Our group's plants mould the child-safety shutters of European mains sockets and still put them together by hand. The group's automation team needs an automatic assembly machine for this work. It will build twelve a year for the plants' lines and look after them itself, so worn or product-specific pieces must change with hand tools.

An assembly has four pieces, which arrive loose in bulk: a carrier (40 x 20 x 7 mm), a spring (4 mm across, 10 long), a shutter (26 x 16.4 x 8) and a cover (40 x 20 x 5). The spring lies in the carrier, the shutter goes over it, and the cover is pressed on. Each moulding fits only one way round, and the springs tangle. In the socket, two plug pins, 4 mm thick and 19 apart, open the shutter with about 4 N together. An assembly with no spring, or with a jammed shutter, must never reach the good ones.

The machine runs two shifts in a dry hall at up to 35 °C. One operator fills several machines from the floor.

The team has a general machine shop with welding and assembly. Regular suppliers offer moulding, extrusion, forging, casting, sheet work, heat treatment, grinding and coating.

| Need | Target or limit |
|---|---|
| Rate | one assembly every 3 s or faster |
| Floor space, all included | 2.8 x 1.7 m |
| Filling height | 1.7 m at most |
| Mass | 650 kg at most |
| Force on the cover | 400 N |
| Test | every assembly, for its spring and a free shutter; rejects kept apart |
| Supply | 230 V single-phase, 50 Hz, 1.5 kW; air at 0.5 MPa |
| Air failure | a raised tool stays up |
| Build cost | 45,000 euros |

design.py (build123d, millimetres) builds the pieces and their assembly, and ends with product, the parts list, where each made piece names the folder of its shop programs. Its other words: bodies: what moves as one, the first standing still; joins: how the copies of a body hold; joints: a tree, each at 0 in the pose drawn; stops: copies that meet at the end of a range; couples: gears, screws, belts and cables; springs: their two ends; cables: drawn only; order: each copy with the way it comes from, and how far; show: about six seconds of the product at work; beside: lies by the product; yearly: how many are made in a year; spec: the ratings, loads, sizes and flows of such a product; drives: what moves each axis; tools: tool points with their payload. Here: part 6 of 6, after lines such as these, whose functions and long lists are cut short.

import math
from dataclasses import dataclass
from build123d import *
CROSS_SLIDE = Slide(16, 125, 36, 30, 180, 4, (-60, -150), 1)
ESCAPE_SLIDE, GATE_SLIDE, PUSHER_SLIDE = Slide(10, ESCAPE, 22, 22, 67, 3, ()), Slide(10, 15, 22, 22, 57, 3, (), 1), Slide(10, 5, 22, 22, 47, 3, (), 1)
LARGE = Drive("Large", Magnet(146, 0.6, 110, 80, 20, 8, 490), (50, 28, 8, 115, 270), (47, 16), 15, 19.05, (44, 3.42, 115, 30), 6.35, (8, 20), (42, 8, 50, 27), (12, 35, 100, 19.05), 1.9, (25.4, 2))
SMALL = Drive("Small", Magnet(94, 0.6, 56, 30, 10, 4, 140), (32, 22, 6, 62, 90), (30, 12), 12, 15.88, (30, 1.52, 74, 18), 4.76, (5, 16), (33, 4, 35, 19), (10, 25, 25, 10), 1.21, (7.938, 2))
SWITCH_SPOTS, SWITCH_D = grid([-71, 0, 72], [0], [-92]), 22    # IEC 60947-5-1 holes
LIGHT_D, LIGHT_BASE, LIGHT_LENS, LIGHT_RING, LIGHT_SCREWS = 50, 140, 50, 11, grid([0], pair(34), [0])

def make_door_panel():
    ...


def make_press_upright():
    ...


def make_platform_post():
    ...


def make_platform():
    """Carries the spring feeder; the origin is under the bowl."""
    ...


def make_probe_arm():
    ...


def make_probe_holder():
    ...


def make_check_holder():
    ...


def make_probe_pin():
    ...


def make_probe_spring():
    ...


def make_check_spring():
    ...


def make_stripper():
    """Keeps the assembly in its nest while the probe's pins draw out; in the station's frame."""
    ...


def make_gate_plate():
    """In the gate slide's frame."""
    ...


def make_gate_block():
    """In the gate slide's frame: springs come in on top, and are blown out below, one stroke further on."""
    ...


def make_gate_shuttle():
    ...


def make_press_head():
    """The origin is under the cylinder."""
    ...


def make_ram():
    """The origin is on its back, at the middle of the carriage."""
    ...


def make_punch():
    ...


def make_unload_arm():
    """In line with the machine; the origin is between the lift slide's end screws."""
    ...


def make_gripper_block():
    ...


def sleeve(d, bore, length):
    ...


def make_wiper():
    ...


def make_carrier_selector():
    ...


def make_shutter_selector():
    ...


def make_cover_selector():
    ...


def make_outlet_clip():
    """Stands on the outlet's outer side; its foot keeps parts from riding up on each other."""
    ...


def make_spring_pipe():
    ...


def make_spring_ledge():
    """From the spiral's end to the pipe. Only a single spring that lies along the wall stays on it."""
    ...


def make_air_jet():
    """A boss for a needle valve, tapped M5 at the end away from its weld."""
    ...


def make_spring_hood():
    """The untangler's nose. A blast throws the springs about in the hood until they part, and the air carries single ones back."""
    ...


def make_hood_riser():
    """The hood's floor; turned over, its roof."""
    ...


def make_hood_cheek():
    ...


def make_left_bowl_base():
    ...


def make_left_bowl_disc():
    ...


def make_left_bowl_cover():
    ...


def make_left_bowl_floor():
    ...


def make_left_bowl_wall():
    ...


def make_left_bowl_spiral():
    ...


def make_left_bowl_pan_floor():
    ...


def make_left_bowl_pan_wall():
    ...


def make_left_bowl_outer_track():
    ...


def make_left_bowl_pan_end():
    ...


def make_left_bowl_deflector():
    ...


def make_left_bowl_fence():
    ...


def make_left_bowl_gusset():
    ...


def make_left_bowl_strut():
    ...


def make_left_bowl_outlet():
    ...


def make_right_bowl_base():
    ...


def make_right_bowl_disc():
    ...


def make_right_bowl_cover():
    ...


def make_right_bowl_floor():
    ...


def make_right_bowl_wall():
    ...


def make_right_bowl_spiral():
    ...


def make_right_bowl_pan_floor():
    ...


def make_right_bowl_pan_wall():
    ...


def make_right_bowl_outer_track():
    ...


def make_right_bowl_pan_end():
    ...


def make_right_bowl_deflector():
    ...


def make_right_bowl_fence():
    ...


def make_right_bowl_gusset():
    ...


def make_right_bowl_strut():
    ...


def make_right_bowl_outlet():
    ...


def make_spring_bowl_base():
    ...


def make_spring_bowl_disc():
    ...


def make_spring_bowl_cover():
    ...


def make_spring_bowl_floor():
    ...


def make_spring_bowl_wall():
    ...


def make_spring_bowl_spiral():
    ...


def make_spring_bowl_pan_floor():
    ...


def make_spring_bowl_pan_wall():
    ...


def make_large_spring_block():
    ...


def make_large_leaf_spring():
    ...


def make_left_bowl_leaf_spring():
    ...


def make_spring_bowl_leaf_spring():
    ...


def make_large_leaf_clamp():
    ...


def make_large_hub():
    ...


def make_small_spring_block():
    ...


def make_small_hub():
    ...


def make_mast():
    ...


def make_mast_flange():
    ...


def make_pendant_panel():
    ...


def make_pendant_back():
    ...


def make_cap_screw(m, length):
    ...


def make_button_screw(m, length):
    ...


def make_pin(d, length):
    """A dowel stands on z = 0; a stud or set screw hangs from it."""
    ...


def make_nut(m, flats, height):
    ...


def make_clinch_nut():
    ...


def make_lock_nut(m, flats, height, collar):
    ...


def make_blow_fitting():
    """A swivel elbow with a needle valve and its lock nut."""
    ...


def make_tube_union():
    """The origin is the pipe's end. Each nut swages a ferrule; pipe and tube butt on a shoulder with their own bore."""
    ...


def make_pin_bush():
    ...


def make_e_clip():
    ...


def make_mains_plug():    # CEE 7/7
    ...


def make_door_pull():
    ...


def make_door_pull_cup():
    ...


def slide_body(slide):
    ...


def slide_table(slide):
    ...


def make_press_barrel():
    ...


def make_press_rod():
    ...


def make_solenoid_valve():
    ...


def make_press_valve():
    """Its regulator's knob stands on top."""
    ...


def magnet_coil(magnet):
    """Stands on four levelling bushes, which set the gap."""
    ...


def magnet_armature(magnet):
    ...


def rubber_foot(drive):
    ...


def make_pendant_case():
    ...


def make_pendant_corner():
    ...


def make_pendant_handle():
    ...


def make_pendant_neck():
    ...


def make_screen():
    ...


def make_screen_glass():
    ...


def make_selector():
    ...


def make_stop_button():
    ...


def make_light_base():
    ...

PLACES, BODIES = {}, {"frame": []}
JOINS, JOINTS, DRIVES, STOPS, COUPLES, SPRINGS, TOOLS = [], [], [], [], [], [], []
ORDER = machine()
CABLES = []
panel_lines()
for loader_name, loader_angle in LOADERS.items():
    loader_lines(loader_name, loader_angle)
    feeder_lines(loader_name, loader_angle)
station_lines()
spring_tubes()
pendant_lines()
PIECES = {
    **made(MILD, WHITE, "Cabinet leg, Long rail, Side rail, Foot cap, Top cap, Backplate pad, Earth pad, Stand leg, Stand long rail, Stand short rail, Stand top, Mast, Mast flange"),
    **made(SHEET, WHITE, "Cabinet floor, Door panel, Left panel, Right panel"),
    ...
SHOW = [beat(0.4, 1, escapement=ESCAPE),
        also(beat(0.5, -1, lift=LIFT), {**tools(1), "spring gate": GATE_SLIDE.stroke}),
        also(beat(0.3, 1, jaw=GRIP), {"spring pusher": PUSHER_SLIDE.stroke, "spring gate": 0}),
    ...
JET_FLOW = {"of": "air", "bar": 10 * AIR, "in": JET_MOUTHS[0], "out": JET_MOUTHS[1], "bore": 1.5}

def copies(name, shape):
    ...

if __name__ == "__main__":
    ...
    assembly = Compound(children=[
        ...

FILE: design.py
        *copies("Check holder", make_check_holder()),  # Check holder
        *copies("Probe spring", make_probe_spring()),  # Probe spring
        *copies("Check spring", make_check_spring()),  # Check spring
        *copies("Pin bush", make_pin_bush()),  # Pin bush
        *copies("Probe pin", make_probe_pin()),  # Probe pin
        *copies("E clip", make_e_clip()),  # E clip
        *copies("Probe arm", make_probe_arm()),  # Probe arm
        *copies("Press upright", make_press_upright()),  # Press upright
        *copies("Ram", make_ram()),  # Ram
        *copies("Punch", make_punch()),  # Punch
        *copies("Press head", make_press_head()),  # Press head
        *copies("Press cylinder", make_press_barrel()),  # Press cylinder
        *copies("Press rod", make_press_rod()),  # Press rod
        *copies("Press valve", make_press_valve()),  # Press valve
        *copies("Solenoid valve", make_solenoid_valve()),  # Solenoid valve
        *copies("Probe holder", make_probe_holder()),  # Probe holder
        *copies("Stripper", make_stripper()),  # Stripper
        *copies("Unload arm", make_unload_arm()),  # Unload arm
        *copies("Cross slide body", slide_body(CROSS_SLIDE)),  # Cross slide body
        *copies("Cross slide table", slide_table(CROSS_SLIDE)),  # Cross slide table
        *copies("Gripper block", make_gripper_block()),  # Gripper block
        *copies("Platform post", make_platform_post()),  # Platform post
        *copies("Platform", make_platform()),  # Platform
        *copies("Gate plate", make_gate_plate()),  # Gate plate
        *copies("Gate slide body", slide_body(GATE_SLIDE)),  # Gate slide body
        *copies("Gate slide table", slide_table(GATE_SLIDE)),  # Gate slide table
        *copies("Gate block", make_gate_block()),  # Gate block
        *copies("Blow fitting", make_blow_fitting()),  # Blow fitting
        *copies("Gate shuttle", make_gate_shuttle()),  # Gate shuttle
        *copies("Spring bowl base", make_spring_bowl_base()),  # Spring bowl base
        *copies("Small rubber foot", rubber_foot(SMALL)),  # Small rubber foot
        *copies("Spring bowl disc", make_spring_bowl_disc()),  # Spring bowl disc
        *copies("Small magnet", magnet_coil(SMALL.magnet)),  # Small magnet
        *copies("Small armature", magnet_armature(SMALL.magnet)),  # Small armature
        *copies("Small spring block", make_small_spring_block()),  # Small spring block
        *copies("Spring bowl cover", make_spring_bowl_cover()),  # Spring bowl cover
        *copies("Small hub", make_small_hub()),  # Small hub
        *copies("Spring bowl floor", make_spring_bowl_floor()),  # Spring bowl floor
        *copies("Spring bowl wall", make_spring_bowl_wall()),  # Spring bowl wall
        *copies("Spring bowl spiral", make_spring_bowl_spiral()),  # Spring bowl spiral
        *copies("Spring bowl pan floor", make_spring_bowl_pan_floor()),  # Spring bowl pan floor
        *copies("Spring bowl pan wall", make_spring_bowl_pan_wall()),  # Spring bowl pan wall
        *copies("Spring pipe", make_spring_pipe()),  # Spring pipe
        *copies("Spring hood", make_spring_hood()),  # Spring hood
        *copies("Hood riser", make_hood_riser()),  # Hood riser
        *copies("Hood cheek", make_hood_cheek()),  # Hood cheek
        *copies("Spring ledge", make_spring_ledge()),  # Spring ledge
        *copies("Tube union", make_tube_union()),  # Tube union
        *copies("Mast flange", make_mast_flange()),  # Mast flange
        *copies("Mast", make_mast()),  # Mast
        *copies("Pendant case", make_pendant_case()),  # Pendant case
        *copies("Pendant corner", make_pendant_corner()),  # Pendant corner
        *copies("Pendant neck", make_pendant_neck()),  # Pendant neck
        *copies("Pendant handle", make_pendant_handle()),  # Pendant handle
        *copies("Pendant panel", make_pendant_panel()),  # Pendant panel
        *copies("Touchscreen", make_screen()),  # Touchscreen
        *copies("Touchscreen glass", make_screen_glass()),  # Touchscreen glass
        *copies("Selector switch", make_selector()),  # Selector switch
        *copies("Switch nut", sleeve(29, SWITCH_D, 6)),  # Switch nut
        *copies("Stop button", make_stop_button()),  # Stop button
        *copies("Pendant back", make_pendant_back()),  # Pendant back
        *copies("Green lens", make_pin(LIGHT_D, LIGHT_LENS)),  # Green lens
        *copies("Light ring", make_pin(LIGHT_D, LIGHT_RING)),  # Light ring
        *copies("Amber lens", make_pin(LIGHT_D, LIGHT_LENS)),  # Amber lens
        *copies("Red lens", make_pin(LIGHT_D, LIGHT_LENS)),  # Red lens
        *copies("Light base", make_light_base()),  # Light base
        *copies("Left bowl base", make_left_bowl_base()),  # Left bowl base
        *copies("Large rubber foot", rubber_foot(LARGE)),  # Large rubber foot
        *copies("Left bowl disc", make_left_bowl_disc()),  # Left bowl disc
        *copies("Large magnet", magnet_coil(LARGE.magnet)),  # Large magnet
        *copies("Large armature", magnet_armature(LARGE.magnet)),  # Large armature
        *copies("Large spring block", make_large_spring_block()),  # Large spring block
        *copies("Large leaf spring", make_large_leaf_spring()),  # Large leaf spring
        *copies("Left bowl leaf spring", make_left_bowl_leaf_spring()),  # Left bowl leaf spring
        *copies("Spring bowl leaf spring", make_spring_bowl_leaf_spring()),  # Spring bowl leaf spring
        *copies("Large leaf clamp", make_large_leaf_clamp()),  # Large leaf clamp
        *copies("Left bowl cover", make_left_bowl_cover()),  # Left bowl cover
        *copies("Large hub", make_large_hub()),  # Large hub
        *copies("Left bowl floor", make_left_bowl_floor()),  # Left bowl floor
        *copies("Left bowl wall", make_left_bowl_wall()),  # Left bowl wall
        *copies("Left bowl spiral", make_left_bowl_spiral()),  # Left bowl spiral
        *copies("Left bowl pan floor", make_left_bowl_pan_floor()),  # Left bowl pan floor
        *copies("Left bowl pan wall", make_left_bowl_pan_wall()),  # Left bowl pan wall
        *copies("Left bowl pan end", make_left_bowl_pan_end()),  # Left bowl pan end
        *copies("Left bowl deflector", make_left_bowl_deflector()),  # Left bowl deflector
        *copies("Left bowl outer track", make_left_bowl_outer_track()),  # Left bowl outer track
        *copies("Left bowl gusset", make_left_bowl_gusset()),  # Left bowl gusset
        *copies("Left bowl outlet", make_left_bowl_outlet()),  # Left bowl outlet
        *copies("Left bowl strut", make_left_bowl_strut()),  # Left bowl strut
        *copies("Left bowl fence", make_left_bowl_fence()),  # Left bowl fence
        *copies("Air jet", make_air_jet()),  # Air jet
        *copies("Wiper", make_wiper()),  # Wiper
        *copies("Carrier selector", make_carrier_selector()),  # Carrier selector
        *copies("Shutter selector", make_shutter_selector()),  # Shutter selector
        *copies("Cover selector", make_cover_selector()),  # Cover selector
        *copies("Outlet clip", make_outlet_clip()),  # Outlet clip
        *copies("Right bowl base", make_right_bowl_base()),  # Right bowl base
        *copies("Right bowl disc", make_right_bowl_disc()),  # Right bowl disc
        *copies("Right bowl cover", make_right_bowl_cover()),  # Right bowl cover
        *copies("Right bowl floor", make_right_bowl_floor()),  # Right bowl floor
        *copies("Right bowl wall", make_right_bowl_wall()),  # Right bowl wall
        *copies("Right bowl spiral", make_right_bowl_spiral()),  # Right bowl spiral
        *copies("Right bowl pan floor", make_right_bowl_pan_floor()),  # Right bowl pan floor
        *copies("Right bowl pan wall", make_right_bowl_pan_wall()),  # Right bowl pan wall
        *copies("Right bowl pan end", make_right_bowl_pan_end()),  # Right bowl pan end
        *copies("Right bowl deflector", make_right_bowl_deflector()),  # Right bowl deflector
        *copies("Right bowl outer track", make_right_bowl_outer_track()),  # Right bowl outer track
        *copies("Right bowl gusset", make_right_bowl_gusset()),  # Right bowl gusset
        *copies("Right bowl outlet", make_right_bowl_outlet()),  # Right bowl outlet
        *copies("Right bowl strut", make_right_bowl_strut()),  # Right bowl strut
        *copies("Right bowl fence", make_right_bowl_fence()),  # Right bowl fence
        *copies("Door panel", make_door_panel()),  # Door panel
        *copies("Door pull", make_door_pull()),  # Door pull
        *copies("Door pull cup", make_door_pull_cup()),  # Door pull cup
        *copies("Mains plug", make_mains_plug()),  # Mains plug
        *copies("Button screw M3x6", make_button_screw(3, 6)),  # Button screw M3x6
        *copies("Button screw M3x8", make_button_screw(3, 8)),  # Button screw M3x8
        *copies("Button screw M3x10", make_button_screw(3, 10)),  # Button screw M3x10
        *copies("Button screw M4x6", make_button_screw(4, 6)),  # Button screw M4x6
        *copies("Button screw M4x8", make_button_screw(4, 8)),  # Button screw M4x8
        *copies("Button screw M4x12", make_button_screw(4, 12)),  # Button screw M4x12
        *copies("Button screw M5x10", make_button_screw(5, 10)),  # Button screw M5x10
        *copies("Button screw M5x12", make_button_screw(5, 12)),  # Button screw M5x12
        *copies("Button screw M6x12", make_button_screw(6, 12)),  # Button screw M6x12
        *copies("Cap screw M3x10", make_cap_screw(3, 10)),  # Cap screw M3x10
        *copies("Cap screw M3x14", make_cap_screw(3, 14)),  # Cap screw M3x14
        *copies("Cap screw M3x20", make_cap_screw(3, 20)),  # Cap screw M3x20
        *copies("Cap screw M3x25", make_cap_screw(3, 25)),  # Cap screw M3x25
        *copies("Cap screw M3x30", make_cap_screw(3, 30)),  # Cap screw M3x30
        *copies("Cap screw M4x12", make_cap_screw(4, 12)),  # Cap screw M4x12
        *copies("Cap screw M4x14", make_cap_screw(4, 14)),  # Cap screw M4x14
        *copies("Cap screw M4x16", make_cap_screw(4, 16)),  # Cap screw M4x16
        *copies("Cap screw M4x20", make_cap_screw(4, 20)),  # Cap screw M4x20
        *copies("Cap screw M4x25", make_cap_screw(4, 25)),  # Cap screw M4x25
        *copies("Cap screw M4x30", make_cap_screw(4, 30)),  # Cap screw M4x30
        *copies("Cap screw M4x35", make_cap_screw(4, 35)),  # Cap screw M4x35
        *copies("Cap screw M5x16", make_cap_screw(5, 16)),  # Cap screw M5x16
        *copies("Cap screw M5x20", make_cap_screw(5, 20)),  # Cap screw M5x20
        *copies("Cap screw M5x25", make_cap_screw(5, 25)),  # Cap screw M5x25
        *copies("Cap screw M5x70", make_cap_screw(5, 70)),  # Cap screw M5x70
        *copies("Cap screw M6x16", make_cap_screw(6, 16)),  # Cap screw M6x16
        *copies("Cap screw M6x20", make_cap_screw(6, 20)),  # Cap screw M6x20
        *copies("Cap screw M6x25", make_cap_screw(6, 25)),  # Cap screw M6x25
        *copies("Cap screw M6x35", make_cap_screw(6, 35)),  # Cap screw M6x35
        *copies("Cap screw M8x20", make_cap_screw(8, 20)),  # Cap screw M8x20
        *copies("Cap screw M8x25", make_cap_screw(8, 25)),  # Cap screw M8x25
        *copies("Cap screw M8x30", make_cap_screw(8, 30)),  # Cap screw M8x30
        *copies("Cap screw M8x35", make_cap_screw(8, 35)),  # Cap screw M8x35
        *copies("Cap screw M8x50", make_cap_screw(8, 50)),  # Cap screw M8x50
        *copies("Cap screw M8x60", make_cap_screw(8, 60)),  # Cap screw M8x60
        *copies("Cap screw M8x65", make_cap_screw(8, 65)),  # Cap screw M8x65
        *copies("Cap screw M10x25", make_cap_screw(10, 25)),  # Cap screw M10x25
        *copies("Cap screw M10x30", make_cap_screw(10, 30)),  # Cap screw M10x30
        *copies("Cap screw M12x35", make_cap_screw(12, 35)),  # Cap screw M12x35
        *copies("Clinch stud M4x10", make_pin(4, 10)),  # Clinch stud M4x10
        *copies("Clinch nut M3", make_clinch_nut()),  # Clinch nut M3
        *copies("Dowel 5x20", make_pin(5, 20)),  # Dowel 5x20
        *copies("Dowel 6x20", make_pin(6, 20)),  # Dowel 6x20
        *copies("Dowel 6x30", make_pin(6, 30)),  # Dowel 6x30
        *copies("Lock nut M6", make_lock_nut(6, 10, 5.2, 1.8)),  # Lock nut M6
        *copies("Lock nut M8", make_lock_nut(8, 13, 6.8, 2.4)),  # Lock nut M8
        *copies("Nut M4", make_nut(4, 7, 3.2)),  # Nut M4
        *copies("Nut M16", make_nut(16, 24, 14.8)),  # Nut M16
        *copies("Set screw M4x6", make_pin(4, -6)),  # Set screw M4x6
        *copies("Set screw M8x16", make_pin(8, -16)),  # Set screw M8x16
        *copies("Set screw M8x20", make_pin(8, -20)),  # Set screw M8x20
        *copies("Stud M8x20", make_pin(8, -20)),  # Stud M8x20
        *copies("Stud M8x30", make_pin(8, -30)),  # Stud M8x30
    ])

product = {
    "name": "Socket shutter assembly machine",
    "yearly": 12,
    "pieces": PIECES,
    "bodies": BODIES,
    "joins": JOINS,
    "joints": JOINTS,
    "stops": STOPS,
    "couples": COUPLES,
    "springs": SPRINGS,
    "drives": DRIVES,
    "tools": TOOLS,
    # Supply: 230 V 10 A by the cord to the main switch, which is worked from outside, and on to the breaker; every terminal is finger-safe (IP2X). The closed cabinet sheds its 190 W at 13 K over the room.
    # Earth: cord > backplate > earth bar > frame, table and both panels; motor, bowl bases and feeder bases by the third core of their leads, bowls and feeder bars by a strap.
    # 230 V, switched: breaker > contactor > inverter (3 x 230 V, 2.5 A) > 8 mm cable > dial motor (1.1 A); > 6 mm lead > its brake (0.1 A); and > seven feeder controllers (3 A each) > 6 mm leads > magnets (0.6 A at most).
    # 24 V 6 A: power supply > PLC and safety relay. PLC > 8 mm multicore > terminal strip > three manifolds, dump valve, press and gate valves, feeder controllers, touchscreen and stack light.
    # Each feeder's swing is set on the touchscreen while it runs, with the cabinet shut.
    # Inputs, by 3.5 mm leads to the terminal strip: the reed switches of each cylinder, the dwell and trip switches and both selector switches; by 2.2 mm fibres to their amplifiers: bowl selectors, tracks, shuttles, nests, check and probe.
    # A nest with no spring gets no cover, and goes down the reject lane, as one with a jammed shutter does; three running stop the machine.
    # The stop button and the front panel's interlock feed the safety relay, which drops the contactor and the dump valve: the brake stops the dial, and the end locks keep the tools up. A selector switch resets it, and the air comes back slowly.
    # Air, 0.5 MPa: oiled, through the dump valve to 20 manifold valves for 20 cylinders (two 4 mm hoses each), whose exhaust leaves under the floor; the press and gate valves stand by their cylinders, fed from the tap-offs, and the press's has its own regulator.
    # Dry, to the 6 jet valves and on through a needle valve each: three selector jets, the untangler, the pipe's clearing jet and the spring's blast, which blows only while the nose is down.
    "cables": CABLES,
    "beside": ["Mains plug-1"],
    "order": ORDER,
    "show": SHOW,
    "spec": {"grams": 550000, "volts": 230, "watts": 1500, "flows": [JET_FLOW],
             "loads": [{"on": "Punch-1", "newtons": 400, "way": [0, 0, 1]}]},
}
